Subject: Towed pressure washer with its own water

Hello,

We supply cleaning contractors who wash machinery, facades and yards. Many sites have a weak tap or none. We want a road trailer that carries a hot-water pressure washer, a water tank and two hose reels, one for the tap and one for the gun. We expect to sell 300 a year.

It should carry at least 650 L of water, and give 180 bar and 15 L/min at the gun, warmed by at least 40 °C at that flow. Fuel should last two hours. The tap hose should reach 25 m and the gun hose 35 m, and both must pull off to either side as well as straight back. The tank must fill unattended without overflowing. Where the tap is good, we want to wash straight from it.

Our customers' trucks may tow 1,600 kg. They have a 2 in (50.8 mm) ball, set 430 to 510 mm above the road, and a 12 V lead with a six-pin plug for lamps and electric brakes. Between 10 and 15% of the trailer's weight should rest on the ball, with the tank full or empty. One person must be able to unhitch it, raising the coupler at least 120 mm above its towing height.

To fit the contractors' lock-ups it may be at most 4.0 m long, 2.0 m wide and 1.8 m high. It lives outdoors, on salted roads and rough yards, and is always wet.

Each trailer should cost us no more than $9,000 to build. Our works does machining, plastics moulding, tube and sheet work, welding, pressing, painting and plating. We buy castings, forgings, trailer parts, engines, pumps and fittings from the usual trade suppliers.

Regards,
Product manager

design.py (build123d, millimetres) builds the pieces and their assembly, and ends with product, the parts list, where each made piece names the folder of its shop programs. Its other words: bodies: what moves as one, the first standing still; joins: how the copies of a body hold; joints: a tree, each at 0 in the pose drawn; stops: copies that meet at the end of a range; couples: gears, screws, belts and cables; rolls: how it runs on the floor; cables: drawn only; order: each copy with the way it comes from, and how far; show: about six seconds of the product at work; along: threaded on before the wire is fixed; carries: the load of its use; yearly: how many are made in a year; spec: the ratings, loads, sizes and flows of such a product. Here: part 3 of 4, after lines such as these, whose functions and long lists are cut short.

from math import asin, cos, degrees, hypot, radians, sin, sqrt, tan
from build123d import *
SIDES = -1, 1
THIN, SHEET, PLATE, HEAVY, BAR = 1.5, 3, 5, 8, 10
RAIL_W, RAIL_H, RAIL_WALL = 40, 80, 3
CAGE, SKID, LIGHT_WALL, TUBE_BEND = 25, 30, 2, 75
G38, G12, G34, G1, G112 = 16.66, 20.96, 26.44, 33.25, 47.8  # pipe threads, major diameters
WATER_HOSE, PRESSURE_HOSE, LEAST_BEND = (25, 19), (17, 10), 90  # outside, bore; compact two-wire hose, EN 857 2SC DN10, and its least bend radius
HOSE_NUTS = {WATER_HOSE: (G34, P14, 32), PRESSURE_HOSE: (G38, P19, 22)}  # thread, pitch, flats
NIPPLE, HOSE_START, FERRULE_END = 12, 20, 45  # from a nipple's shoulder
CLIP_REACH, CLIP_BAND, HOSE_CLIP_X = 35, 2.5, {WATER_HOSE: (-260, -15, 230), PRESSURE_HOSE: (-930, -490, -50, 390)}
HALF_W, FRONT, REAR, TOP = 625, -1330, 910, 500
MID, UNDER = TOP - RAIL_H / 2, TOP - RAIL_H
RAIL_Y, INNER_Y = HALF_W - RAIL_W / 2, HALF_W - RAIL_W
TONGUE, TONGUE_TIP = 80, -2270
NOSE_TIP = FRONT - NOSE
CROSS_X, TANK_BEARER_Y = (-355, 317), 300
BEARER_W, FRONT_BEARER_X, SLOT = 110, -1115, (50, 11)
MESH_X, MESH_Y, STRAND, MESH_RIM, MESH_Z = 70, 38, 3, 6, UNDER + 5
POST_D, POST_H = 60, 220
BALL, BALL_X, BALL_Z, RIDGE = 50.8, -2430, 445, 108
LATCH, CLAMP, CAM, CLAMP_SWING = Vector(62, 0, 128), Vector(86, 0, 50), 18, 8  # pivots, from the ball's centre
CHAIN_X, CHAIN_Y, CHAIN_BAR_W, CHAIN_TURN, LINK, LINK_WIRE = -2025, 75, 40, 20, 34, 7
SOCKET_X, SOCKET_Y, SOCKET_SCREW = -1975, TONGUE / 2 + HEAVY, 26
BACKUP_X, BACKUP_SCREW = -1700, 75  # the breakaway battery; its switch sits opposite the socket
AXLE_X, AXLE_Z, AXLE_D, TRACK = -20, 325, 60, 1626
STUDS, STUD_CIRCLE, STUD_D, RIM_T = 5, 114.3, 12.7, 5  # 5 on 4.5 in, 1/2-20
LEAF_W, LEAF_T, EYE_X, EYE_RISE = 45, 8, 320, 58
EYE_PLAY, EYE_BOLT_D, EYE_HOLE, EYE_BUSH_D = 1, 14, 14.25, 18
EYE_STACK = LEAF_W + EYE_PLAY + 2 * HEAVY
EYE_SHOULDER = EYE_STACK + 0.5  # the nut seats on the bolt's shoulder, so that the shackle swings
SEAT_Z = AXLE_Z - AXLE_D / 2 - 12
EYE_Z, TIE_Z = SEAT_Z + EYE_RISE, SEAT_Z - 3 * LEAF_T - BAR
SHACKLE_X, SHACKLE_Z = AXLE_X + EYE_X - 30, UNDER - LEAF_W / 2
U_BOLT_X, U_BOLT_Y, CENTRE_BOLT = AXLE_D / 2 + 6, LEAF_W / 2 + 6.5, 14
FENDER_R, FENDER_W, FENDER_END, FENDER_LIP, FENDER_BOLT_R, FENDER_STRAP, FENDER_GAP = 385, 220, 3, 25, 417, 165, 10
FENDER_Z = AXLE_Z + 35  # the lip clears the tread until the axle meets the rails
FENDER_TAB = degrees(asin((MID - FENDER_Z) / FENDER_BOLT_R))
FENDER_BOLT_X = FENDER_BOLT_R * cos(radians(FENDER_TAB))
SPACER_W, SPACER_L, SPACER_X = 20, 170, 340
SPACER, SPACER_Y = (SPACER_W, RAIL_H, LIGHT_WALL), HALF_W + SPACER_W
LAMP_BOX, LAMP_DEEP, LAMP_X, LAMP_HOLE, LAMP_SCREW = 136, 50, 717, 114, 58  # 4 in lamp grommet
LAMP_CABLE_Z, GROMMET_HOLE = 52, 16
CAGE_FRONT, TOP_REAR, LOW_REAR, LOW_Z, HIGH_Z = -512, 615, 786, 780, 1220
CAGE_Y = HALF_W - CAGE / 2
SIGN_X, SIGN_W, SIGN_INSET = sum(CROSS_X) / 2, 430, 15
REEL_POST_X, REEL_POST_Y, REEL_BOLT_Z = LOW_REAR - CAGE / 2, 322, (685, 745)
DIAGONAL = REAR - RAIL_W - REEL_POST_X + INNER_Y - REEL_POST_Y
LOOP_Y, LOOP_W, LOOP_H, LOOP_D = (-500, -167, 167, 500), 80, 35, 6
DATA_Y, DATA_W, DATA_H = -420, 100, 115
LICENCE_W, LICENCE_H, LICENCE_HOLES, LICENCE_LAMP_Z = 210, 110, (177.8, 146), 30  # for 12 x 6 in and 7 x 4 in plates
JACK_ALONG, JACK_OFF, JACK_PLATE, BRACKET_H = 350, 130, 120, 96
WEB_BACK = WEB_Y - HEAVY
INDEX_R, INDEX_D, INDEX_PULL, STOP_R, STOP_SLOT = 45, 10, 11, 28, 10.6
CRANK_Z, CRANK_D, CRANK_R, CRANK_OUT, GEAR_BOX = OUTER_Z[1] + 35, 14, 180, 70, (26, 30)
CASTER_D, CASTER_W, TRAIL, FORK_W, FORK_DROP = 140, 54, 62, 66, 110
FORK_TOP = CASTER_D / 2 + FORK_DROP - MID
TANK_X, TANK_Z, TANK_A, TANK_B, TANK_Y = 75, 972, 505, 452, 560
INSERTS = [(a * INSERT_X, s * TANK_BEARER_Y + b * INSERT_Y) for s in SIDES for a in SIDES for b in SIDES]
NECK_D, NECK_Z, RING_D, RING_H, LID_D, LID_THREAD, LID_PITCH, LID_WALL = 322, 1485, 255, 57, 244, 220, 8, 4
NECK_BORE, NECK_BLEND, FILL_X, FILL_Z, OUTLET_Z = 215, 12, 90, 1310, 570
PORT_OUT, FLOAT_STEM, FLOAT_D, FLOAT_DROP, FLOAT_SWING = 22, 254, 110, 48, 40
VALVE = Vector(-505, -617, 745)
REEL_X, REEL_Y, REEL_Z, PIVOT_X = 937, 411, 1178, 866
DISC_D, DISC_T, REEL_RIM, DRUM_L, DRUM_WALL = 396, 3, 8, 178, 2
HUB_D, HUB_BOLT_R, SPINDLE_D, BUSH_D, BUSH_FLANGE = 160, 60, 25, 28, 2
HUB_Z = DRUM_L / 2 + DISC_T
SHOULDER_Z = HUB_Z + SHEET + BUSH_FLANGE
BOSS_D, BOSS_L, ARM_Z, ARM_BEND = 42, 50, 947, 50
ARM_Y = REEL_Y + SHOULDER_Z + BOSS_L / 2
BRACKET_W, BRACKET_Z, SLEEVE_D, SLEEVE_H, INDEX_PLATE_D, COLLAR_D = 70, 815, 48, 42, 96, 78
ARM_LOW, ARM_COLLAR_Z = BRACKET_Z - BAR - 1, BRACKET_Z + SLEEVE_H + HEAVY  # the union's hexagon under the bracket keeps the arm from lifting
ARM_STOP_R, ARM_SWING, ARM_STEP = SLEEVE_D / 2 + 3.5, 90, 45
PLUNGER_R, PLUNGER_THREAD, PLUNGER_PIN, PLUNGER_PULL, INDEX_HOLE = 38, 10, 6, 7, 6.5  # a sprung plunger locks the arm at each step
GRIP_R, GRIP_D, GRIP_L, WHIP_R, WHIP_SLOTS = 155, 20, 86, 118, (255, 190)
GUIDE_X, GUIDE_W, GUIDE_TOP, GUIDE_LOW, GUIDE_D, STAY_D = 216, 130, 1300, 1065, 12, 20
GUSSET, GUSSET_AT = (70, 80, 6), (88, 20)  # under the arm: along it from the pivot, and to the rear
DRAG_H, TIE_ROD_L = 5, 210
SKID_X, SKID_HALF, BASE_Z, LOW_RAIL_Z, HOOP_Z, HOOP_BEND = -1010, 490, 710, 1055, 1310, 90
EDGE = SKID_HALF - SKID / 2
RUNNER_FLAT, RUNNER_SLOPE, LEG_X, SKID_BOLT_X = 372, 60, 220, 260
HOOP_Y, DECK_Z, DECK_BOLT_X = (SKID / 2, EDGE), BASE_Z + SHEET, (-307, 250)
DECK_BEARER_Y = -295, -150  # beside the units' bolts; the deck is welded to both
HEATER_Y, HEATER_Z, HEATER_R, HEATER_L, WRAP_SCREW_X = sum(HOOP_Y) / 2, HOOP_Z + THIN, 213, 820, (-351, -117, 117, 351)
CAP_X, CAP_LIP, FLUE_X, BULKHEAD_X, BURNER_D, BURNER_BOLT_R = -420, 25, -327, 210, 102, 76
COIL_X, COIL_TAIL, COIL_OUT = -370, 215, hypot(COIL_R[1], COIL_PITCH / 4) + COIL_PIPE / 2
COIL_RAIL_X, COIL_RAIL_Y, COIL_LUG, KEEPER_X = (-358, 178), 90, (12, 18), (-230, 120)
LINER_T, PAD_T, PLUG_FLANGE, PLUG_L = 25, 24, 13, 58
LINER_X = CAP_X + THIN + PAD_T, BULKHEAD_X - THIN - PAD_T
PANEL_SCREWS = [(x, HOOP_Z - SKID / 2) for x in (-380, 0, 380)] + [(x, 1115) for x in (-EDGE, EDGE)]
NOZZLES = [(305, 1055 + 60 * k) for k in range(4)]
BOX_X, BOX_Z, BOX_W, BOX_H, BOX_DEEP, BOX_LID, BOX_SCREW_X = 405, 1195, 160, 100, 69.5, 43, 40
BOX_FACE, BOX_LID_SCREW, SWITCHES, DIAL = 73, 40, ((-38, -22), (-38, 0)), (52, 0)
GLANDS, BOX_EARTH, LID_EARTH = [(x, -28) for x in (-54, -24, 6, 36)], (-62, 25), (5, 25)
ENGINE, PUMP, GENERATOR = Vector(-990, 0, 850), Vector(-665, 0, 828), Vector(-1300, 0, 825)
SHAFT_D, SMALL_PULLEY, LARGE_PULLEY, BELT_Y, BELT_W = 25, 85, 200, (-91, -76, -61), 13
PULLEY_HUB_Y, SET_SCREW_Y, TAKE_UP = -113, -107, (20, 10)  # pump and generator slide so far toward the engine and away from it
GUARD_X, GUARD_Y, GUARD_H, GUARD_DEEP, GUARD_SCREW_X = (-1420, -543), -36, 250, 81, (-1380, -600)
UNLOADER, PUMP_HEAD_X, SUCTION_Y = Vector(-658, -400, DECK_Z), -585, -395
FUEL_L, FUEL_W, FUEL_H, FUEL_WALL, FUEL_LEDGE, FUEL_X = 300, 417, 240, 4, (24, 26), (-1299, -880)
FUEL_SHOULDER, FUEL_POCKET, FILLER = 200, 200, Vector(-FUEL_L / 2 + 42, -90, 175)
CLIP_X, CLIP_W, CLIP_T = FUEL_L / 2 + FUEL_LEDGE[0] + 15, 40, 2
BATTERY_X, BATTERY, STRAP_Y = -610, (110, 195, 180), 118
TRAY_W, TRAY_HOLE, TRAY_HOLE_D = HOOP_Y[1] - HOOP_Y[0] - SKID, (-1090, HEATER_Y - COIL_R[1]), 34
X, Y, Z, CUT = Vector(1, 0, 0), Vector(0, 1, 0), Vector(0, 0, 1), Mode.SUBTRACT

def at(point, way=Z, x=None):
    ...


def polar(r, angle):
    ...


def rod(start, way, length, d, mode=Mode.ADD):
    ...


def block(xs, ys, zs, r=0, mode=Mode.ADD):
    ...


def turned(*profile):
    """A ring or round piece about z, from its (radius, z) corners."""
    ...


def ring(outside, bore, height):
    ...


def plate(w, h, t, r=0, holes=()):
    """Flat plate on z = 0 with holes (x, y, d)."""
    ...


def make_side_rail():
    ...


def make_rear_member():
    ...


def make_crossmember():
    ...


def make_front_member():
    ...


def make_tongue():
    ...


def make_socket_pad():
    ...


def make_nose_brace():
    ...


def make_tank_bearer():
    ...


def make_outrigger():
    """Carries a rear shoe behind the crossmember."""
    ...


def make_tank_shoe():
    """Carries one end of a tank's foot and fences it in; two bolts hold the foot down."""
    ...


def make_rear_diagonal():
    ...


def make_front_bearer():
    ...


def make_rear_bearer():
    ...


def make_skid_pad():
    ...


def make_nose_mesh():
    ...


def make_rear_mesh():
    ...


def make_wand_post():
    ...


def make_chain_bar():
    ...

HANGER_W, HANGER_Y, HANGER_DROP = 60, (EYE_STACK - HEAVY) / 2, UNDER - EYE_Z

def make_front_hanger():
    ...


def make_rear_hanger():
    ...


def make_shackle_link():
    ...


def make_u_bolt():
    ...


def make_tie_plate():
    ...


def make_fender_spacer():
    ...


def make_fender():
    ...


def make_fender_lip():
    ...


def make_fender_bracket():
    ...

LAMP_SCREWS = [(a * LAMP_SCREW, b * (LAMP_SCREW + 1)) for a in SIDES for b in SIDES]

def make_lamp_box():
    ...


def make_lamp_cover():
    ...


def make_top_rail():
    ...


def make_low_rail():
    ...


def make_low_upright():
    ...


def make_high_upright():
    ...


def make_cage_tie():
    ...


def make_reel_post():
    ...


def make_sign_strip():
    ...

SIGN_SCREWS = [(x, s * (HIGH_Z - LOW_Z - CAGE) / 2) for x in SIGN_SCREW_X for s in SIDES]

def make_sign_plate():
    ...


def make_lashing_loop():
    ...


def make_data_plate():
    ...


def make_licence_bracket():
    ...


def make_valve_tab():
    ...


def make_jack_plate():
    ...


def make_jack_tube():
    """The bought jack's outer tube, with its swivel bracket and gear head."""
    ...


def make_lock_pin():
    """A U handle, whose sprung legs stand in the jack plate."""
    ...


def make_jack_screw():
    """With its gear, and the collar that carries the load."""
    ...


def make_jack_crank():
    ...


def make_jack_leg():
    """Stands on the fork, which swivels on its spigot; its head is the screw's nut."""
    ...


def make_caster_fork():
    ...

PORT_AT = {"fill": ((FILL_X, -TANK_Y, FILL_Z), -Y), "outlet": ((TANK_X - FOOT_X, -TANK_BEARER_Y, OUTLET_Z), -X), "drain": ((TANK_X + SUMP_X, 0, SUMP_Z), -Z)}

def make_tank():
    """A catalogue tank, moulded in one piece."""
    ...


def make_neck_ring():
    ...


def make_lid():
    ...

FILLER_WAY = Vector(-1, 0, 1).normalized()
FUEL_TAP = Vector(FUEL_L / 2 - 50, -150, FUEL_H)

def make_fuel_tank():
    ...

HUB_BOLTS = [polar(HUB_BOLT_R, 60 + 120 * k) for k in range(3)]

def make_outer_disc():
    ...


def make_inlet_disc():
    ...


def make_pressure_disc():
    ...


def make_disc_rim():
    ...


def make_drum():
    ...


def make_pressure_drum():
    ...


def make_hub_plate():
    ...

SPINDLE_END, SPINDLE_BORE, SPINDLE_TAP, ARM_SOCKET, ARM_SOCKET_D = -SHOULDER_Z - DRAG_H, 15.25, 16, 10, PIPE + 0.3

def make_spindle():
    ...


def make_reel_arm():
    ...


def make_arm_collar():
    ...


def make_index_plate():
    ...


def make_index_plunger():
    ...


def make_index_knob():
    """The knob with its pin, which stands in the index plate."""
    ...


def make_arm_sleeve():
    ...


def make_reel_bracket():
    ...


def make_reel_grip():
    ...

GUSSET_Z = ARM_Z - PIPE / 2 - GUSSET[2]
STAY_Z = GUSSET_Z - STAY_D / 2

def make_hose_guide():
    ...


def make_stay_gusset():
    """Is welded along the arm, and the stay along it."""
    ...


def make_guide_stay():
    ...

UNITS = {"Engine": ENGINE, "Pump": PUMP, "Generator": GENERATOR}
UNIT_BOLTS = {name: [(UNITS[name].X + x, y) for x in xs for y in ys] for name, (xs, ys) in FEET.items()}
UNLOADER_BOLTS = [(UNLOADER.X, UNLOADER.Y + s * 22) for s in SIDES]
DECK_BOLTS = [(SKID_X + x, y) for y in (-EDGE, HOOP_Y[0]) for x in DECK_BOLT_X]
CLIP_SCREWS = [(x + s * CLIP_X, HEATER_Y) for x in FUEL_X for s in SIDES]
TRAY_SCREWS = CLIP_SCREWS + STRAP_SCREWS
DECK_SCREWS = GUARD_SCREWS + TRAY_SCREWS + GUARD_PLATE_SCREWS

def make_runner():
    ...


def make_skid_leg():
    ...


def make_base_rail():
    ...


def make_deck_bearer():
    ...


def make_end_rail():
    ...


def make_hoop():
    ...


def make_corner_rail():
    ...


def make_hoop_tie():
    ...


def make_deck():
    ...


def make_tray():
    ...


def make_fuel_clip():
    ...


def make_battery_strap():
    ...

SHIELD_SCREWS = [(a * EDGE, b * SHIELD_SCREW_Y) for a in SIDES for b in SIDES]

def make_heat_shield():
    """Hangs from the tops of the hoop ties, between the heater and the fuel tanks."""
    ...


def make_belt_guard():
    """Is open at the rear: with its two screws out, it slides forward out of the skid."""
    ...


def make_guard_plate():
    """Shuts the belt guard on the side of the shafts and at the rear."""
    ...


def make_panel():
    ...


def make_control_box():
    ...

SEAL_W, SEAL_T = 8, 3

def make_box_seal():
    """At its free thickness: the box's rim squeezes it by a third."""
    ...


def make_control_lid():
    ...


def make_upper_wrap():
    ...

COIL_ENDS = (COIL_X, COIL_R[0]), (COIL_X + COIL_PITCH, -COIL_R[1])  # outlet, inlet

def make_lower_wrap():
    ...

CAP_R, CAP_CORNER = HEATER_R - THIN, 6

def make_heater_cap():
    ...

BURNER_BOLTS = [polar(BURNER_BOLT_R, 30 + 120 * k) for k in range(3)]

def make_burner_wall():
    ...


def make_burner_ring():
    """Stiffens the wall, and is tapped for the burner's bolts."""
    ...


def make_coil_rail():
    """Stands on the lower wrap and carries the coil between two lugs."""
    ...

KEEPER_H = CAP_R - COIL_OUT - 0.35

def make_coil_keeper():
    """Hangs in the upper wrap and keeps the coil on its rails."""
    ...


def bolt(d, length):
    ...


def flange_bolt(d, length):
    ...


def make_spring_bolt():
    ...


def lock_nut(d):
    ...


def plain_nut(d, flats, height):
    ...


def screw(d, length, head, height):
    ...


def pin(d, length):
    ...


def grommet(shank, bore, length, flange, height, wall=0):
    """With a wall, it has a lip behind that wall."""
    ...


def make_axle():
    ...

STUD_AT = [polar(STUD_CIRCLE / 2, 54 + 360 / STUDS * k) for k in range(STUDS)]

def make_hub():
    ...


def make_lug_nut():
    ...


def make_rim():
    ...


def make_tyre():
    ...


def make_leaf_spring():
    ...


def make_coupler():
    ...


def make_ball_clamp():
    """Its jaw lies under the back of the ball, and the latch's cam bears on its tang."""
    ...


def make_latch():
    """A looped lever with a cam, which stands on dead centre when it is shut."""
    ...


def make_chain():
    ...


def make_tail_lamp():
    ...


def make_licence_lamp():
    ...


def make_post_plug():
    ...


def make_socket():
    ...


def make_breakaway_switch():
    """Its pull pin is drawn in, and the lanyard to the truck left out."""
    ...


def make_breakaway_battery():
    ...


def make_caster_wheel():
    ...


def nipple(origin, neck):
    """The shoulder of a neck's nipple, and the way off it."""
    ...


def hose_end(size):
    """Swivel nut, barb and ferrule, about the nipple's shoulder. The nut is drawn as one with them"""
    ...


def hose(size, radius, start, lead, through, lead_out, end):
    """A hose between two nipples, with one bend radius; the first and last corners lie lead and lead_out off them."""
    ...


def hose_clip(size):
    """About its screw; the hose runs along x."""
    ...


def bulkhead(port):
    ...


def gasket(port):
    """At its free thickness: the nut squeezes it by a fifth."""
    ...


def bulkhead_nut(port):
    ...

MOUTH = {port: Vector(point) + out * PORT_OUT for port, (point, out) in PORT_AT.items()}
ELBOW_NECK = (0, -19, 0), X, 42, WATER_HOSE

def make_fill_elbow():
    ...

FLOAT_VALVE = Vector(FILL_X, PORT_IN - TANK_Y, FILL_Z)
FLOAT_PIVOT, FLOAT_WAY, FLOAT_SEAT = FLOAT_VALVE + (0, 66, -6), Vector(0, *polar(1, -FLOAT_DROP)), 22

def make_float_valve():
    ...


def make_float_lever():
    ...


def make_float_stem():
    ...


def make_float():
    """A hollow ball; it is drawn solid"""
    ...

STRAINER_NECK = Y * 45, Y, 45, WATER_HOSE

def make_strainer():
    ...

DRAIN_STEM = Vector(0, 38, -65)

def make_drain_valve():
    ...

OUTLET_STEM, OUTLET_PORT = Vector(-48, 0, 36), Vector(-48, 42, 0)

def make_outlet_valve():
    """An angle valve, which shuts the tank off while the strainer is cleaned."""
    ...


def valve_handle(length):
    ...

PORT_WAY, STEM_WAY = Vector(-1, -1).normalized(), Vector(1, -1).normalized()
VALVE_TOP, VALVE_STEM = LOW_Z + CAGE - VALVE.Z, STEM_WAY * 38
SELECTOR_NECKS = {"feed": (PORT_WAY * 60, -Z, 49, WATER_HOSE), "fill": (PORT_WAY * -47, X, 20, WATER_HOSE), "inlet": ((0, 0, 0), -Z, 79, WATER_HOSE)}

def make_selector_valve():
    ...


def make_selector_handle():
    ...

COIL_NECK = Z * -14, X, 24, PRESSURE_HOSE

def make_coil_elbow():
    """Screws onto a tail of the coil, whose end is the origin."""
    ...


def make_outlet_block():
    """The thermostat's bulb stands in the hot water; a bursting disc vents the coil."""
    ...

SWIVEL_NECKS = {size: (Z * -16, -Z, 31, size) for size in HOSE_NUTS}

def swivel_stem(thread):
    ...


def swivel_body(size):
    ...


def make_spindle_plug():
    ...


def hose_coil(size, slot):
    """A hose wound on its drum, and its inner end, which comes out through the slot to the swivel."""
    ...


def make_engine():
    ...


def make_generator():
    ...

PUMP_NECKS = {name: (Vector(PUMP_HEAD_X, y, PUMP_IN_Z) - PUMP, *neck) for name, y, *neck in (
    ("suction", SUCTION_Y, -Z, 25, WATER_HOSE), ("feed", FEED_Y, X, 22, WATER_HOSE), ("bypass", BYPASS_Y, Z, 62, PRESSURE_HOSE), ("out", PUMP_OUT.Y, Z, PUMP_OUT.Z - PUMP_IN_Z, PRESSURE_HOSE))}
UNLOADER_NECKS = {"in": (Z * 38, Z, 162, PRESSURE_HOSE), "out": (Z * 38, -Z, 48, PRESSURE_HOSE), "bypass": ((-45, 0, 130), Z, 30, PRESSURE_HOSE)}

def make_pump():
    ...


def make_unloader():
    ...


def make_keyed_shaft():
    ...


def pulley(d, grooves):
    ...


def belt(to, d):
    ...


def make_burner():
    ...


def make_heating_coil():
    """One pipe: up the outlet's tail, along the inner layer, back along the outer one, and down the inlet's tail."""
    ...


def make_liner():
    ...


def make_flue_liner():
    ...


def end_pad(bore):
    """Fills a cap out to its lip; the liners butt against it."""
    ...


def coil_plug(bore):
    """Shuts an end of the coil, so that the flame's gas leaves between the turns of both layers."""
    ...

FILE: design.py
def make_battery():
    with BuildPart() as p:
        block(*[(-v / 2, v / 2) for v in BATTERY[:2]], (0, BATTERY[2]), 4)
        for s in SIDES:
            add(Pos(s * 27.2, 0, BATTERY[2]) * plate(24, 110, 8, 4))
            rod((-35, s * 75, BATTERY[2]), Z, 16, 16)
    return p.part


CAP_THREAD, CAP_PITCH, CAP_Z = 52, 3, (10, 24)

def make_filler_neck():
    return turned((21, -8), (25, -8), (25, 0), (32, 0), (32, 5), (CAP_THREAD / 2, 5), (CAP_THREAD / 2, CAP_Z[1]), (21, CAP_Z[1]))


def make_fuel_cap():
    with BuildPart() as p:
        add(turned((CAP_THREAD / 2, CAP_Z[0]), (32, CAP_Z[0]), (32, 28), (22, 30), (22, 33), (0, 33), (0, CAP_Z[1]), (CAP_THREAD / 2, CAP_Z[1])))
        for k in range(8):
            rod((*polar(32, 45 * k), 11), Z, 16, 11)
    return p.part


def make_fuel_pickup():
    return grommet(15.2, 6, 12, 22, 14, FUEL_WALL + 1) + Pos(0, 0, 15 - FUEL_H) * ring(9, 6, FUEL_H - 15)


def make_cable_gland():
    with BuildPart() as p:
        add(turned((5, -8), (8, -8), (8, 0), (7.6, 0), (7.6, 5.5), (10.6, 5.5), (10.6, 19), (7.6, 25), (5, 25)))
        add(plain_nut(10, 19, 3.5))
    return p.part


def make_rocker():
    with BuildPart() as p:
        block((-3.9, 3.9), (-2.4, 2.4), (-17.1, -11))
        block((-9.5, 9.5), (-6.35, 6.35), (-11, 0))
        block((-10.5, 10.5), (-7.5, 7.5), (0, 2))
        with BuildSketch(Plane.XZ):
            Polygon((-8.3, 2), (8.3, 2), (8.3, 5.1), (-8.3, 3.1), align=None)
        extrude(amount=5, both=True)
        with BuildSketch(Plane.XZ):  # spring catches
            Polygon((-10, -THIN), (-9.4, -7), (9.4, -7), (10, -THIN), align=None)
        extrude(amount=2, both=True)
    return p.part


# ---------------------------------------------------------------- places
def flipped(place, z=MID):
    """The left copy, and the right one turned over about the trailer's middle."""
    return [place, Pos(0, 0, z) * Rot(180, 0, 0) * Pos(0, 0, -z) * place]


def across(x, y, z):
    return Pos(x, y, z) * Rot(0, 0, 90)


def upright(x, y, z):
    return Pos(x, y, z) * Rot(0, -90, 0)


BRACE = Pos(NOSE_TIP, -TONGUE / 2, MID) * Rot(0, 0, -45)
JACK = BRACE * Pos(JACK_ALONG, -JACK_OFF, 0)
JACK_AT = JACK.position
APEX, CASTER = JACK_AT + Z * CRANK_Z, JACK_AT + (0, -TRAIL, FORK_TOP - FORK_DROP)
WHEELS = [at((AXLE_X, s * TRACK / 2, AXLE_Z), s * Y, X) for s in SIDES]
FENDERS = [at((AXLE_X, s * (SPACER_Y + FENDER_GAP), FENDER_Z), s * Y, -s * X) for s in SIDES]
FENDER_ENDS = [(s, AXLE_X + e * FENDER_BOLT_X) for s in SIDES for e in SIDES]
LAMPS = [at((LAMP_X, s * (HALF_W + LAMP_BOX / 2), MID), -X, -s * Y) for s in SIDES]
SIGNS = [at((SIGN_X, s * HALF_W, (LOW_Z + HIGH_Z) / 2), s * Y, X) for s in SIDES]
EYES = [(AXLE_X - EYE_X, EYE_Z), (AXLE_X + EYE_X, EYE_Z), (SHACKLE_X, SHACKLE_Z)]
EYE_BOLTS = [at((x, s * (RAIL_Y + EYE_STACK / 2), z), s * Y) for s in SIDES for x, z in EYES]
AXLES = [at((REEL_X, s * REEL_Y, REEL_Z), s * Y, -s * X) for s in SIDES]
DRUMS = [axle * Rot(0, 0, turn) for axle, turn in zip(AXLES, (40, 150))]
PIVOTS = [Vector(PIVOT_X, s * REEL_POST_Y, 0) for s in SIDES]

PLUNGERS = [Pos(v + (-PLUNGER_R, 0, ARM_COLLAR_Z)) for v in PIVOTS]
ARMS = [at(v, Z, Vector(REEL_X, s * ARM_Y) - v) for s, v in zip(SIDES, PIVOTS)]
HEATER, PANEL = Pos(SKID_X, HEATER_Y, HEATER_Z), at((SKID_X, 0, 0), -Y, X)
BOX, BURNER = PANEL * Pos(BOX_X, BOX_Z, THIN), HEATER * at(X * BULKHEAD_X, -X, Y)
COIL = HEATER * at(X * COIL_X, X, Y)
TAILS = [HEATER.position + (x, y, -COIL_TAIL) for x, y in COIL_ENDS]
FUEL_TANKS = [Pos(x, HEATER_Y, DECK_Z) * Rot(0, 0, turn) for x, turn in zip(FUEL_X, (0, 180))]
SKID_BOLTS = [(SKID_X + e * SKID_BOLT_X, s * EDGE) for e in SIDES for s in SIDES]
FILLERS = [tank * at(FILLER, FILLER_WAY) for tank in FUEL_TANKS]
GLAND_AT = [BOX * at((x, z, 0), -Z) for x, z in GLANDS]
EARTHS = [BOX * Pos(*BOX_EARTH, 0), BOX * at((*LID_EARTH, BOX_FACE), -Z)]
TANK_BOLTS = [at((TANK_X + x, y, TOP - SHEET), -Z) for x, y in INSERTS]
OUTLET_HANDLE, STRAINER = MOUTH["outlet"] + OUTLET_STEM, MOUTH["outlet"] + OUTLET_PORT
CLIPS = {size: [Pos(x, s * RAIL_Y, TOP) * Rot(0, 0, 180) for x in xs] for s, (size, xs) in zip(SIDES, HOSE_CLIP_X.items())}
(LEFT_Y, LEFT_Z), (RIGHT_Y, RIGHT_Z) = ((s * RAIL_Y - CLIP_REACH, TOP + CLIP_BAND + size[0] / 2) for s, size in zip(SIDES, HOSE_CLIP_X))

# Hoses: size, bend radius, the first nipple and the lead off it, corners on the way
ON_PUMP, ON_UNLOADER, ON_SELECTOR = ({name: nipple(origin, neck) for name, neck in necks.items()} for origin, necks in ((PUMP, PUMP_NECKS), (UNLOADER, UNLOADER_NECKS), (VALVE, SELECTOR_NECKS)))
COIL_OUTLET, COIL_INLET = (nipple(tail, COIL_NECK) for tail in TAILS)
ON_UNION = [nipple(v + Z * ARM_LOW, neck) for v, neck in zip(PIVOTS, SWIVEL_NECKS.values())]
HOSES = {
    "Inlet hose": (WATER_HOSE, 100, ON_UNION[0], 192, [(690, -480, 565), (570, -630, 545), (420, LEFT_Y, LEFT_Z), (-385, LEFT_Y, LEFT_Z)], 151, ON_SELECTOR["inlet"]),
    "Fill hose": (WATER_HOSE, 100, nipple(MOUTH["fill"], ELBOW_NECK), 90, [(300, -582, 1290), (405, -582, 1165), (375, -582, 915), (-190, -582, 845)], 140, ON_SELECTOR["fill"]),
    "Feed hose": (WATER_HOSE, 50, ON_SELECTOR["feed"], 110, [(-557, -546, 610), (-532, -524, 746), (-445, -545, 760)], 125, ON_PUMP["feed"]),
    "Suction hose": (WATER_HOSE, 100, nipple(STRAINER, STRAINER_NECK), 148, [(-680, -20, OUTLET_Z)], 160, ON_PUMP["suction"]),
    "Pump hose": (PRESSURE_HOSE, 50, ON_PUMP["out"], 245, [], 246, ON_UNLOADER["in"]),
    "Bypass hose": (PRESSURE_HOSE, 50, ON_UNLOADER["bypass"], 170, [(-696, -405, 1170), (-621, -456, 1170)], 190, ON_PUMP["bypass"]),
    "Coil hose": (PRESSURE_HOSE, 100, ON_UNLOADER["out"], 153, [(*TRAY_HOLE, 550)], TRAY_HOLE[0] - COIL_INLET[0].X, COIL_INLET),
    "Pressure hose": (PRESSURE_HOSE, 100, COIL_OUTLET, 126, [(-1080, RIGHT_Y, 1055), (-1080, RIGHT_Y, RIGHT_Z), (560, RIGHT_Y, RIGHT_Z)], 192, ON_UNION[1]),
}
HOSE_ENDS = {size: [at(*run[k]) for run in HOSES.values() if run[0] == size for k in (2, -1)] + [drum * at(*nipple(Z * SPINDLE_END, neck))] for drum, (size, neck) in zip(DRUMS, SWIVEL_NECKS.items())}


def copies(piece, places):
    return [place * piece for place in places]


if __name__ == "__main__":
    assembly = Compound(children=[
        *copies(make_side_rail(), flipped(Pos(FRONT, -RAIL_Y, MID))),  # Side rail
        across(REAR - RAIL_W / 2, -RAIL_Y, MID) * make_rear_member(),  # Rear member-1
        *copies(make_crossmember(), [across(x, -INNER_Y, MID) for x in CROSS_X]),  # Crossmember
        *copies(make_front_member(), [across(FRONT + RAIL_W / 2, y, MID) for y in (-INNER_Y, TONGUE / 2)]),  # Front member
        Pos(TONGUE_TIP, 0, MID) * make_tongue(),  # Tongue-1
        *copies(make_nose_brace(), flipped(BRACE * Pos(RAIL_W / 2, RAIL_W / 2, 0))),  # Nose brace
        *copies(make_tank_bearer(), [Pos(CROSS_X[0] + RAIL_W / 2, s * TANK_BEARER_Y, MID) for s in SIDES]),  # Tank bearer
        *copies(make_outrigger(), [Pos(CROSS_X[1] + RAIL_W / 2, s * TANK_BEARER_Y, TOP - RAIL_W / 2) for s in SIDES]),  # Outrigger
        *copies(make_tank_shoe(), [Pos(TANK_X, s * TANK_BEARER_Y, TOP) * Rot(0, 0, turn) for s in SIDES for turn in (180, 0)]),  # Tank shoe
        *copies(make_rear_diagonal(), flipped(Pos(REAR - RAIL_W - DIAGONAL, -INNER_Y, TOP - RAIL_W / 2) * Rot(0, 0, 45), TOP - RAIL_W / 2)),  # Rear diagonal
        *copies(make_front_bearer(), [Pos(FRONT_BEARER_X, s * (INNER_Y + TONGUE / 2) / 2, TOP) for s in SIDES]),  # Front bearer
        Pos(SKID_X + SKID_BOLT_X, 0, TOP) * make_rear_bearer(),  # Rear bearer-1
        *copies(make_skid_pad(), flipped(Pos(FRONT + RAIL_W, -INNER_Y, TOP - PLATE / 2), TOP - PLATE / 2)),  # Skid pad
        *copies(make_nose_mesh(), flipped(Pos(FRONT, -TONGUE / 2, MESH_Z), MESH_Z + SHEET / 2)),  # Nose mesh
        Pos(CROSS_X[1] + RAIL_W / 2, 0, MESH_Z) * make_rear_mesh(),  # Rear mesh-1
        *copies(make_wand_post(), [Pos(FRONT + RAIL_W / 2, s * (HALF_W + POST_D / 2), UNDER) for s in SIDES]),  # Wand post
        *copies(grommet(POST_D - 2 * RAIL_WALL + 1, 34, 14, POST_D - 2, 3), [Pos(FRONT + RAIL_W / 2, s * (HALF_W + POST_D / 2), UNDER + POST_H) for s in SIDES]),  # Post grommet
        *copies(make_post_plug(), [at((FRONT + RAIL_W / 2, s * (HALF_W + POST_D / 2), UNDER), -Z) for s in SIDES]),  # Post plug
        Pos(CHAIN_X, 0, TOP) * make_chain_bar(),  # Chain bar-1
        *copies(make_chain(), [Pos(CHAIN_X, s * CHAIN_Y, TOP + BAR + LINK_WIRE / 2) * Rot(0, 0, s * CHAIN_TURN) for s in SIDES]),  # Safety chain
        *copies(ring(25, 10.5, 4), [Pos(CHAIN_X, s * CHAIN_Y, TOP + BAR + LINK_WIRE) for s in SIDES]),  # Chain washer
        *copies(bolt(10, 35), [Pos(CHAIN_X, s * CHAIN_Y, TOP + BAR + LINK_WIRE + 4) for s in SIDES]),  # Chain bolt
        *copies(lock_nut(10), [at((CHAIN_X, s * CHAIN_Y, TOP), -Z) for s in SIDES]),  # Chain nut
        Pos(BALL_X, 0, BALL_Z) * make_coupler(),  # Coupler-1
        Pos(BALL_X, 0, BALL_Z) * Pos(LATCH) * make_latch(),  # Coupler latch-1
        Pos(BALL_X, 0, BALL_Z) * make_ball_clamp(),  # Ball clamp-1
        at((SOCKET_X, TONGUE / 2, MID), Y, X) * make_socket_pad(),  # Socket pad-1
        Pos(SOCKET_X, SOCKET_Y, MID) * make_socket(),  # Lamp socket-1
        at((SOCKET_X, -TONGUE / 2, MID), -Y, X) * make_breakaway_switch(),  # Breakaway switch-1
        Pos(BACKUP_X, 0, TOP) * make_breakaway_battery(),  # Breakaway battery-1

        *copies(make_front_hanger(), [Pos(EYES[0][0], s * RAIL_Y, UNDER) for s in SIDES]),  # Front hanger
        *copies(make_rear_hanger(), [Pos(SHACKLE_X, s * RAIL_Y, SHACKLE_Z) for s in SIDES]),  # Rear hanger
        *copies(ring(EYE_BUSH_D + 0.04, EYE_BOLT_D + 0.2, LEAF_W), [at((SHACKLE_X, s * RAIL_Y - LEAF_W / 2, SHACKLE_Z), Y) for s in SIDES]),  # Hanger bush
        *copies(make_shackle_link(), [at((SHACKLE_X, s * RAIL_Y + e * HANGER_Y, SHACKLE_Z), Y, (EYES[1][0] - SHACKLE_X, 0, EYE_Z - SHACKLE_Z)) for s in SIDES for e in SIDES]),  # Shackle link
        *copies(make_spring_bolt(), EYE_BOLTS),  # Spring bolt
        *copies(lock_nut(12), [eye * at(Z * -EYE_SHOULDER, -Z) for eye in EYE_BOLTS]),  # Spring nut
        *copies(make_leaf_spring(), [Pos(AXLE_X, s * RAIL_Y, SEAT_Z) for s in SIDES]),  # Leaf spring
        Pos(AXLE_X, 0, AXLE_Z) * make_axle(),  # Axle-1
        *copies(make_u_bolt(), [Pos(AXLE_X, s * RAIL_Y + e * U_BOLT_Y, AXLE_Z) for s in SIDES for e in SIDES]),  # U-bolt
        *copies(make_tie_plate(), [Pos(AXLE_X, s * RAIL_Y, TIE_Z) for s in SIDES]),  # Tie plate
        *copies(lock_nut(12), [at((AXLE_X + a * U_BOLT_X, s * RAIL_Y + e * U_BOLT_Y, TIE_Z), -Z) for s in SIDES for e in SIDES for a in SIDES]),  # U-bolt nut
        *copies(make_hub(), WHEELS),  # Hub
        *copies(make_rim(), WHEELS),  # Rim
        *copies(make_tyre(), WHEELS),  # Tyre
        *copies(make_lug_nut(), [wheel * Pos(x, y, RIM_T) for wheel in WHEELS for x, y in STUD_AT]),  # Lug nut
        *copies(make_fender_spacer(), [Pos(AXLE_X + e * SPACER_X, s * (HALF_W + SPACER_W / 2), MID) * Rot(90 + 90 * s, 0, 0) * Rot(0, 90 - 90 * e, 0) for s in SIDES for e in SIDES]),  # Fender spacer
        *copies(make_fender(), FENDERS),  # Fender
        *copies(make_fender_lip(), [fender * Pos(0, 0, FENDER_W) for fender in FENDERS]),  # Fender lip
        *copies(make_fender_bracket(), [fender * Rot(0, 0, a) * Pos(FENDER_R + THIN, 0, -FENDER_GAP) for fender in FENDERS for a in (FENDER_TAB, 180 - FENDER_TAB)]),  # Fender bracket
        *copies(bolt(10, 20), [at((x, s * (SPACER_Y + PLATE), MID), s * Y) for s, x in FENDER_ENDS]),  # Fender bolt
        *copies(lock_nut(10), [at((x, s * (SPACER_Y - LIGHT_WALL), MID), -s * Y) for s, x in FENDER_ENDS]),  # Fender nut
        *copies(make_lamp_box(), LAMPS),  # Lamp box
        *copies(make_tail_lamp(), LAMPS),  # Tail lamp
        *copies(make_lamp_cover(), [lamp * Pos(0, 0, LAMP_DEEP) for lamp in LAMPS]),  # Lamp cover

        *copies(make_low_upright(), [upright(x, s * CAGE_Y, TOP) for s in SIDES for x in CROSS_X]),  # Low upright
        *copies(make_high_upright(), [upright(x, s * CAGE_Y, LOW_Z + CAGE) for s in SIDES for x in CROSS_X]),  # High upright
        *copies(make_reel_post(), [upright(REEL_POST_X, s * REEL_POST_Y, TOP) for s in SIDES]),  # Reel post
        *copies(make_low_rail(), flipped(Pos(0, 0, LOW_Z + CAGE / 2), LOW_Z + CAGE / 2)),  # Low rail
        *copies(make_top_rail(), flipped(Pos(0, 0, HIGH_Z + CAGE / 2), HIGH_Z + CAGE / 2)),  # Top rail
        across(TOP_REAR - CAGE / 2, CAGE - HALF_W, LOW_Z + CAGE / 2) * make_cage_tie(),  # Cage tie-1
        *copies(make_sign_strip(), [at((SIGN_X, s * HALF_W, HIGH_Z - CAGE / 2), -s * Y, X) for s in SIDES]),  # Sign strip
        *copies(make_sign_plate(), SIGNS),  # Sign plate
        *copies(make_lashing_loop(), [Pos(REEL_POST_X, y, LOW_Z + CAGE) for y in LOOP_Y]),  # Lashing loop
        at((REEL_POST_X, DATA_Y, LOW_Z - DATA_H / 2), X, Y) * make_data_plate(),  # Data plate-1
        at((REEL_POST_X, 0, LOW_Z - LICENCE_H / 2), X, Y) * make_licence_bracket(),  # Licence bracket-1
        at((REEL_POST_X + SHEET, 0, LOW_Z - LICENCE_H / 2 + LICENCE_LAMP_Z), X) * make_licence_lamp(),  # Licence lamp-1
        Pos(VALVE.X, VALVE.Y, LOW_Z + CAGE + PLATE) * Rot(0, 0, 45) * make_valve_tab(),  # Valve tab-1

        JACK * at(Y * JACK_OFF, -Y, X) * make_jack_plate(),  # Jack plate-1
        *copies(screw(6, 6, 10, 6), [JACK * at(Y * (JACK_OFF - HEAVY), -Y, X) * Pos(polar(STOP_R, 225))] + [Pos(v + (ARM_STOP_R, 0, ARM_COLLAR_Z)) for v in PIVOTS]),  # Stop screw
        JACK * at(Y * (JACK_OFF + RAIL_WALL), Y) * bolt(16, 45),  # Pivot bolt-1
        JACK * at(Y * (WEB_BACK - 0.2), -Y) * ring(30, 17, 3),  # Pivot washer-1
        JACK * at(Y * (WEB_BACK - 3.2), -Y) * lock_nut(16),  # Pivot nut-1
        JACK * make_jack_tube(),  # Jack tube-1
        JACK * make_lock_pin(),  # Lock pin-1
        Pos(APEX) * make_jack_crank(),  # Jack crank-1
        Pos(JACK_AT) * make_jack_screw(),  # Jack screw-1
        Pos(JACK_AT + Z * FORK_TOP) * make_jack_leg(),  # Jack leg-1
        Pos(JACK_AT + Z * FORK_TOP) * make_caster_fork(),  # Caster fork-1

        at(CASTER, X) * make_caster_wheel(),  # Caster wheel-1

        Pos(TANK_X, 0, TANK_Z) * make_tank(),  # Tank-1
        *copies(ring(34, 11, -SHEET), TANK_BOLTS),  # Tank washer
        *copies(bolt(10, 30), TANK_BOLTS),  # Tank bolt
        Pos(TANK_X, 0, NECK_Z) * make_neck_ring(),  # Neck ring-1
        Pos(TANK_X, 0, NECK_Z + RING_H) * make_lid(),  # Lid-1
        at(*PORT_AT["fill"]) * bulkhead("fill"),  # Fill bulkhead-1
        at(*PORT_AT["fill"]) * gasket("fill"),  # Fill gasket-1
        at(*PORT_AT["fill"]) * bulkhead_nut("fill"),  # Fill nut-1
        at(*PORT_AT["outlet"]) * bulkhead("outlet"),  # Outlet bulkhead-1
        at(*PORT_AT["outlet"]) * gasket("outlet"),  # Outlet gasket-1
        at(*PORT_AT["outlet"]) * bulkhead_nut("outlet"),  # Outlet nut-1
        at(*PORT_AT["drain"]) * bulkhead("drain"),  # Drain bulkhead-1
        at(*PORT_AT["drain"]) * gasket("drain"),  # Drain gasket-1
        at(*PORT_AT["drain"]) * bulkhead_nut("drain"),  # Drain nut-1
        Pos(MOUTH["fill"]) * make_fill_elbow(),  # Fill elbow-1
        Pos(FLOAT_VALVE) * make_float_valve(),  # Float valve-1
        Pos(FLOAT_PIVOT) * make_float_lever(),  # Float lever-1
        at(FLOAT_PIVOT + FLOAT_WAY * FLOAT_SEAT, FLOAT_WAY) * make_float_stem(),  # Float stem-1
        at(FLOAT_PIVOT + FLOAT_WAY * (FLOAT_SEAT + FLOAT_STEM), FLOAT_WAY) * make_float(),  # Float-1
        Pos(MOUTH["outlet"]) * make_outlet_valve(),  # Outlet valve-1
        at(OUTLET_HANDLE, Z, -Y) * valve_handle(110),  # Outlet handle-1
        Pos(STRAINER) * make_strainer(),  # Strainer-1
        Pos(MOUTH["drain"]) * make_drain_valve(),  # Drain valve-1
        at(MOUTH["drain"] + DRAIN_STEM, Y, -X) * valve_handle(160),  # Drain handle-1
        Pos(VALVE) * make_selector_valve(),  # Selector valve-1
        at(VALVE + VALVE_STEM, STEM_WAY, Z) * make_selector_handle(),  # Selector handle-1

        Pos(VALVE.X, VALVE.Y, LOW_Z + CAGE + PLATE) * flange_bolt(8, 16),  # Valve bolt-1

        *copies(make_reel_bracket(), [Pos(LOW_REAR, s * REEL_POST_Y, BRACKET_Z) for s in SIDES]),  # Reel bracket
        *copies(bolt(8, 50), [at((LOW_REAR + BAR, s * REEL_POST_Y, z), X) for s in SIDES for z in REEL_BOLT_Z]),  # Bracket bolt
        *copies(lock_nut(8), [at((LOW_REAR - CAGE, s * REEL_POST_Y, z), -X) for s in SIDES for z in REEL_BOLT_Z]),  # Bracket nut
        *copies(make_arm_sleeve(), [Pos(v + Z * BRACKET_Z) for v in PIVOTS]),  # Arm sleeve
        *copies(make_index_plate(), [Pos(v + Z * (BRACKET_Z + SLEEVE_H)) for v in PIVOTS]),  # Index plate
        *copies(make_arm_collar(), [Pos(v + Z * ARM_COLLAR_Z) for v in PIVOTS]),  # Arm collar
        *copies(make_index_plunger(), PLUNGERS),  # Index plunger
        *copies(make_index_knob(), PLUNGERS),  # Index knob
        *copies(make_reel_arm(), [arm * Pos(Z * ARM_LOW) for arm in ARMS]),  # Reel arm
        *copies(make_stay_gusset(), [arm * Pos(GUSSET_AT[0], -s * GUSSET_AT[1], GUSSET_Z) for s, arm in zip(SIDES, ARMS)]),  # Stay gusset
        *copies(make_guide_stay(), [Pos(REEL_X + GUIDE_X, s * REEL_Y, STAY_Z) for s in SIDES]),  # Guide stay
        *copies(make_hose_guide(), [Pos(REEL_X + GUIDE_X, s * REEL_Y, GUIDE_LOW) for s in SIDES]),  # Hose guide
        *copies(make_spindle(), AXLES),  # Spindle
        *copies(make_spindle_plug(), [axle * Pos(0, 0, SHOULDER_Z + BOSS_L) for axle in AXLES]),  # Spindle plug
        *copies(ring(40, 26, DRAG_H), [axle * Pos(0, 0, SPINDLE_END) for axle in AXLES]),  # Drag washer
        *copies(swivel_stem(G38), [axle * Pos(0, 0, SPINDLE_END) for axle in AXLES]),  # Swivel stem
        DRUMS[0] * Pos(Z * SPINDLE_END) * swivel_body(WATER_HOSE),  # Inlet swivel-1
        DRUMS[1] * Pos(Z * SPINDLE_END) * swivel_body(PRESSURE_HOSE),  # Pressure swivel-1
        DRUMS[0] * Pos(Z * -DRUM_L / 2) * make_drum(),  # Drum-1
        DRUMS[1] * Pos(Z * -DRUM_L / 2) * make_pressure_drum(),  # Pressure drum-1
        *copies(make_outer_disc(), [drum * Pos(0, 0, DRUM_L / 2) for drum in DRUMS]),  # Outer disc
        DRUMS[0] * Pos(0, 0, -HUB_Z) * make_inlet_disc(),  # Inlet disc-1
        DRUMS[1] * Pos(0, 0, -HUB_Z) * make_pressure_disc(),  # Pressure disc-1
        *copies(make_disc_rim(), [drum * Pos(0, 0, s * (HUB_Z - DISC_T / 2)) for drum in DRUMS for s in SIDES]),  # Disc rim
        *copies(make_hub_plate(), [drum * at(Z * s * HUB_Z, s * Z, X) for drum in DRUMS for s in SIDES]),  # Hub plate
        *copies(grommet(BUSH_D + 0.08, SPINDLE_D, 10, 42, BUSH_FLANGE), [drum * at(Z * s * (HUB_Z + SHEET), s * Z) for drum in DRUMS for s in SIDES]),  # Reel bush
        *copies(pin(6, -TIE_ROD_L), [drum * Pos(x, y, TIE_ROD_L / 2) for drum in DRUMS for x, y in HUB_BOLTS]),  # Tie rod
        *copies(lock_nut(6), [drum * at((x, y, s * (HUB_Z + SHEET)), s * Z) for drum in DRUMS for s in SIDES for x, y in HUB_BOLTS]),  # Tie nut
        *copies(make_reel_grip(), [drum * at((GRIP_R, 0, -HUB_Z), -Z) for drum in DRUMS]),  # Reel grip
        *copies(bolt(8, 100), [drum * Pos(GRIP_R, 0, -DRUM_L / 2) for drum in DRUMS]),  # Grip bolt
        *copies(lock_nut(8), [drum * at((GRIP_R, 0, -HUB_Z - GRIP_L), -Z) for drum in DRUMS]),  # Grip nut
        DRUMS[0] * hose_coil(WATER_HOSE, WHIP_SLOTS[0]),  # Garden hose-1
        DRUMS[1] * hose_coil(PRESSURE_HOSE, WHIP_SLOTS[1]),  # Gun hose-1
        *copies(swivel_stem(G12), [Pos(v + Z * ARM_LOW) for v in PIVOTS]),  # Union stem
        Pos(PIVOTS[0] + Z * ARM_LOW) * swivel_body(WATER_HOSE),  # Inlet union-1
        Pos(PIVOTS[1] + Z * ARM_LOW) * swivel_body(PRESSURE_HOSE),  # Pressure union-1

        *copies(make_runner(), [Pos(SKID_X, s * EDGE, TOP + SKID / 2) for s in SIDES]),  # Runner
        *copies(make_skid_leg(), [upright(SKID_X + e * LEG_X, s * EDGE, TOP + SKID) for s in SIDES for e in SIDES]),  # Skid leg
        *copies(make_base_rail(), [Pos(SKID_X - SKID_HALF + SKID, y, BASE_Z - SKID / 2) for y in (-EDGE, *HOOP_Y)]),  # Base rail
        *copies(make_deck_bearer(), [Pos(SKID_X - SKID_HALF + SKID, y, BASE_Z - SKID / 2) for y in DECK_BEARER_Y]),  # Deck bearer
        *copies(make_end_rail(), [across(SKID_X + e * EDGE, -SKID_HALF, BASE_Z - SKID / 2) for e in SIDES]),  # End rail
        *copies(make_hoop(), [Pos(SKID_X, y, BASE_Z) for y in HOOP_Y]),  # Hoop
        *copies(make_corner_rail(), [Pos(SKID_X + e * EDGE, 0, BASE_Z) for e in SIDES]),  # Corner rail
        *copies(make_hoop_tie(), [across(SKID_X + e * EDGE, SKID, LOW_RAIL_Z - SKID / 2) for e in SIDES]),  # Hoop tie
        Pos(SKID_X, HEATER_Y, BASE_Z) * make_tray(),  # Tray-1
        Pos(*TRAY_HOLE, DECK_Z) * grommet(TRAY_HOLE_D + 0.4, PRESSURE_HOSE[0] + 0.5, 8, 42, 3, SHEET),  # Tray grommet-1
        Pos(0, 0, BASE_Z) * make_deck(),  # Deck-1
        *copies(bolt(8, 20), [Pos(x, y, DECK_Z) for x, y in DECK_BOLTS]),  # Deck bolt
        *copies(lock_nut(8), [at((x, y, BASE_Z - LIGHT_WALL), -Z) for x, y in DECK_BOLTS]),  # Deck nut
        *copies(bolt(10, 25), [Pos(x, y, TOP + LIGHT_WALL) for x, y in SKID_BOLTS]),  # Skid bolt
        *copies(lock_nut(10), [at((x, y, TOP - (PLATE if x < SKID_X else SHEET)), -Z) for x, y in SKID_BOLTS]),  # Skid nut
        Pos(ENGINE) * make_engine(),  # Engine-1
        Pos(ENGINE) * make_keyed_shaft(),  # Engine shaft-1
        Pos(ENGINE) * pulley(SMALL_PULLEY, BELT_Y),  # Engine pulley-1
        Pos(PUMP) * make_pump(),  # Pump-1
        Pos(PUMP) * make_keyed_shaft(),  # Pump shaft-1
        Pos(PUMP) * pulley(LARGE_PULLEY, BELT_Y[1:]),  # Pump pulley-1
        Pos(GENERATOR) * make_generator(),  # Generator-1
        Pos(GENERATOR) * make_keyed_shaft(),  # Generator shaft-1
        Pos(GENERATOR) * pulley(SMALL_PULLEY, BELT_Y[:1]),  # Generator pulley-1
        *copies(pin(6, -12), [at(v + (-SHAFT_D / 2 - 12, SET_SCREW_Y, 0), -X) for v in UNITS.values()]),  # Set screw
        *copies(belt(PUMP, LARGE_PULLEY), [at(ENGINE + Y * y, Y, PUMP - ENGINE) for y in BELT_Y[1:]]),  # Pump belt
        at(ENGINE + Y * BELT_Y[0], Y, GENERATOR - ENGINE) * belt(GENERATOR, SMALL_PULLEY),  # Generator belt-1
        *copies(flange_bolt(8, 20), [at((x, y, BASE_Z), -Z) for x, y in sum(UNIT_BOLTS.values(), [])]),  # Unit bolt
        Pos(UNLOADER) * make_unloader(),  # Unloader-1
        *copies(flange_bolt(6, 16), [at((x, y, BASE_Z), -Z) for x, y in UNLOADER_BOLTS]),  # Unloader bolt
        Pos(0, GUARD_Y, DECK_Z) * make_belt_guard(),  # Belt guard-1
        Pos(0, GUARD_Y - GUARD_DEEP, DECK_Z) * make_guard_plate(),  # Guard plate-1
        *copies(make_fuel_tank(), FUEL_TANKS),  # Fuel tank
        *copies(make_filler_neck(), FILLERS),  # Filler neck
        *copies(make_fuel_cap(), FILLERS),  # Fuel cap
        *copies(make_fuel_pickup(), [tank * Pos(FUEL_TAP) for tank in FUEL_TANKS]),  # Fuel pickup
        *copies(make_fuel_clip(), [Pos(x, y, DECK_Z) * Rot(0, 0, 180 * (1 - k % 2)) for k, (x, y) in enumerate(CLIP_SCREWS)]),  # Fuel clip
        Pos(BATTERY_X, HEATER_Y, DECK_Z) * make_battery(),  # Battery-1
        Pos(BATTERY_X, HEATER_Y, DECK_Z) * make_battery_strap(),  # Battery strap-1
        Pos(SKID_X, HEATER_Y, LOW_RAIL_Z) * make_heat_shield(),  # Heat shield-1
        HEATER * Rot(180, 0, 0) * make_lower_wrap(),  # Lower wrap-1
        HEATER * make_upper_wrap(),  # Upper wrap-1
        HEATER * at(X * CAP_X, X) * make_heater_cap(),  # Heater cap-1
        BURNER * make_burner_wall(),  # Burner wall-1
        BURNER * Pos(Z * -HEAVY) * make_burner_ring(),  # Burner ring-1
        BURNER * Pos(Z * -HEAVY) * make_burner(),  # Burner-1
        *copies(flange_bolt(6, 12), [BURNER * at((x, y, -HEAVY - 5), -Z) for x, y in BURNER_BOLTS]),  # Burner bolt
        COIL * make_heating_coil(),  # Heating coil-1
        Pos(TAILS[0]) * make_outlet_block(),  # Outlet block-1
        Pos(TAILS[1]) * make_coil_elbow(),  # Coil elbow-1
        *copies(make_coil_rail(), [HEATER * Pos(Y * s * COIL_RAIL_Y) for s in SIDES]),  # Coil rail
        HEATER * at((sum(KEEPER_X) / 2, PLATE / 2, CAP_R - KEEPER_H / 2), -Y, X) * make_coil_keeper(),  # Coil keeper-1
        HEATER * at(X * (CAP_X + THIN), X) * end_pad(0),  # Cap pad-1
        HEATER * at(X * LINER_X[0], X) * coil_plug(0),  # Baffle pad-1
        BURNER * Pos(Z * THIN) * end_pad(BURNER_D + 1),  # Burner pad-1
        BURNER * Pos(Z * (THIN + PAD_T)) * coil_plug(BURNER_D + 1),  # Throat pad-1
        HEATER * Rot(180, 0, 0) * make_liner(),  # Liner-1
        HEATER * make_flue_liner(),  # Flue liner-1
        PANEL * make_panel(),  # Panel-1
        *copies(grommet(GROMMET_HOLE + 0.4, 8.8, 6, 22, 3, THIN), [PANEL * Pos(x, z, THIN) for x, z in NOZZLES]),  # Nozzle grommet
        *copies(grommet(9.6, 1.5, 14, 15, 12), [PANEL * Pos(x, z, THIN + 3) for x, z in NOZZLES]),  # Nozzle
        BOX * make_control_box(),  # Control box-1
        *copies(grommet(GROMMET_HOLE + 0.4, 8, 5, 20, 2, THIN), [lamp * at((LAMP_BOX / 2 - THIN, s * LAMP_CABLE_Z, LAMP_DEEP / 2), -X) for lamp in LAMPS for s in SIDES]),  # Cable grommet
        *copies(make_cable_gland(), GLAND_AT),  # Cable gland
        *copies(plain_nut(16, 22, 5), [gland * at(Z * -THIN, -Z) for gland in GLAND_AT]),  # Gland nut
        *copies(pin(4, 10), EARTHS),  # Earth stud
        *copies(ring(9, 4.3, 2), [stud * Pos(0, 0, THIN) for stud in EARTHS]),  # Earth terminal
        *copies(lock_nut(4), [stud * Pos(0, 0, THIN + 2) for stud in EARTHS]),  # Earth nut
        BOX * at(Z * BOX_FACE, -Z, X) * make_control_lid(),  # Control lid-1
        BOX * Pos(Z * (BOX_FACE - THIN - SEAL_T)) * make_box_seal(),  # Box seal-1
        *copies(make_rocker(), [BOX * Pos(x, z, BOX_FACE) for x, z in SWITCHES]),  # Switch
        BOX * Pos(*DIAL, BOX_FACE) * turned((0, -30), (11, -30), (11, 0), (17, 0), (17, 3), (13, 4), (12, 16), (0, 16)),  # Thermostat-1
        BOX * at((*DIAL, BOX_FACE - THIN), -Z) * plain_nut(22, 27, 4),  # Thermostat nut-1

        hose(*HOSES["Inlet hose"]),  # Inlet hose-1
        hose(*HOSES["Fill hose"]),  # Fill hose-1
        hose(*HOSES["Feed hose"]),  # Feed hose-1
        hose(*HOSES["Suction hose"]),  # Suction hose-1
        hose(*HOSES["Pump hose"]),  # Pump hose-1
        hose(*HOSES["Bypass hose"]),  # Bypass hose-1
        hose(*HOSES["Coil hose"]),  # Coil hose-1
        hose(*HOSES["Pressure hose"]),  # Pressure hose-1
        *copies(hose_end(WATER_HOSE), HOSE_ENDS[WATER_HOSE]),  # Water end
        *copies(hose_end(PRESSURE_HOSE), HOSE_ENDS[PRESSURE_HOSE]),  # Pressure end
        *copies(hose_clip(WATER_HOSE), CLIPS[WATER_HOSE]),  # Water clip
        *copies(hose_clip(PRESSURE_HOSE), CLIPS[PRESSURE_HOSE]),  # Pressure clip

        *copies(screw(5, 10, 9.5, 3.7), [at((SOCKET_X, SOCKET_Y + 3, MID + s * SOCKET_SCREW), Y) for s in SIDES]),  # Socket screw
        *copies(screw(5, 10, 9.5, 3.7), [at((SOCKET_X, -TONGUE / 2 - SHEET, MID + s * SOCKET_SCREW), -Y) for s in SIDES] + [Pos(BACKUP_X + s * BACKUP_SCREW, 0, TOP + SHEET) for s in SIDES]),  # Breakaway screw
        *copies(tapping := screw(4.8, 13, 9.1, 4), [lamp * Pos(x, y, LAMP_DEEP + THIN) for lamp in LAMPS for x, y in LAMP_SCREWS]),  # Lamp screw
        *copies(short := screw(4.8, 9.5, 9.1, 4), [sign * Pos(x, z, THIN) for sign in SIGNS for x, z in SIGN_SCREWS]),  # Sign screw
        *copies(screw(5, 12, 9.5, 3.7), [Pos(x, y, DECK_Z + (CLIP_T if (x, y) in CLIP_SCREWS else THIN)) for x, y in DECK_SCREWS]),  # Deck screw
        *copies(lock_nut(5), [at((x, y, BASE_Z), -Z) for x, y in TRAY_SCREWS]),  # Screw nut
        *copies(tapping, [Pos(SKID_X + x, y, HEATER_Z + THIN) for y in HOOP_Y for x in WRAP_SCREW_X]),  # Wrap screw
        *copies(screw(5, 10, 9.5, 3.7), [clip * Pos(Z * 2) for clips in CLIPS.values() for clip in clips]),  # Clip screw
        *copies(tapping, [PANEL * Pos(x, z, THIN) for x, z in PANEL_SCREWS]),  # Panel screw
        *copies(tapping, [Pos(SKID_X + x, HEATER_Y + y, LOW_RAIL_Z + THIN) for x, y in SHIELD_SCREWS]),  # Shield screw
        *copies(short, [BOX * Pos(s * BOX_SCREW_X, 0, THIN) for s in SIDES] + [BOX * at((0, s * (BOX_H / 2 + THIN), BOX_LID_SCREW), s * Y) for s in SIDES]),  # Box screw
    ])


# ---------------------------------------------------------------- product
STEEL, STRONG_STEEL, SHEET_STEEL, STAINLESS = "mild steel S235", "structural steel S355", "steel DC01", "stainless steel 304"
BLACK, RED, GREY, ZINC, RUBBER = "#3c3f44 paint", "#b8261e paint", "#c4c7cb paint", "zinc steel", "black rubber"


def made(material, finish, *names, **more):
    return {name: {"folder": name.lower().replace(" ", "_").replace("-", "_"), "material": material, "finish": finish, **more} for name in names}

def unit(what, material, finish, grams=None, *threads, **more):
    return {"bought": what, "material": material, "finish": finish, **({"grams": grams} if grams else {}), **({"threads": list(threads)} if threads else {}), **more}


def thread(male, d, pitch, start, way, length):
    return {"male": male, "d": d, "pitch": pitch, "from": list(Vector(start)), "to": list(Vector(start) + way * length)}


def serrated(d, pitch, length):
    return unit(f"serrated flange bolt DIN 6921 M{d}x{length}, 8.8", "steel", ZINC, None, thread(True, d, pitch, O, -Z, length))


def tapped_feet(name):
    return [thread(False, 8, 1.25, (x - UNITS[name].X, y, DECK_Z - UNITS[name].Z), Z, 19) for x, y in UNIT_BOLTS[name]]


def nipples(*necks):
    return [thread(True, *HOSE_NUTS[neck[-1]][:2], *nipple(O, neck), NIPPLE) for neck in necks]
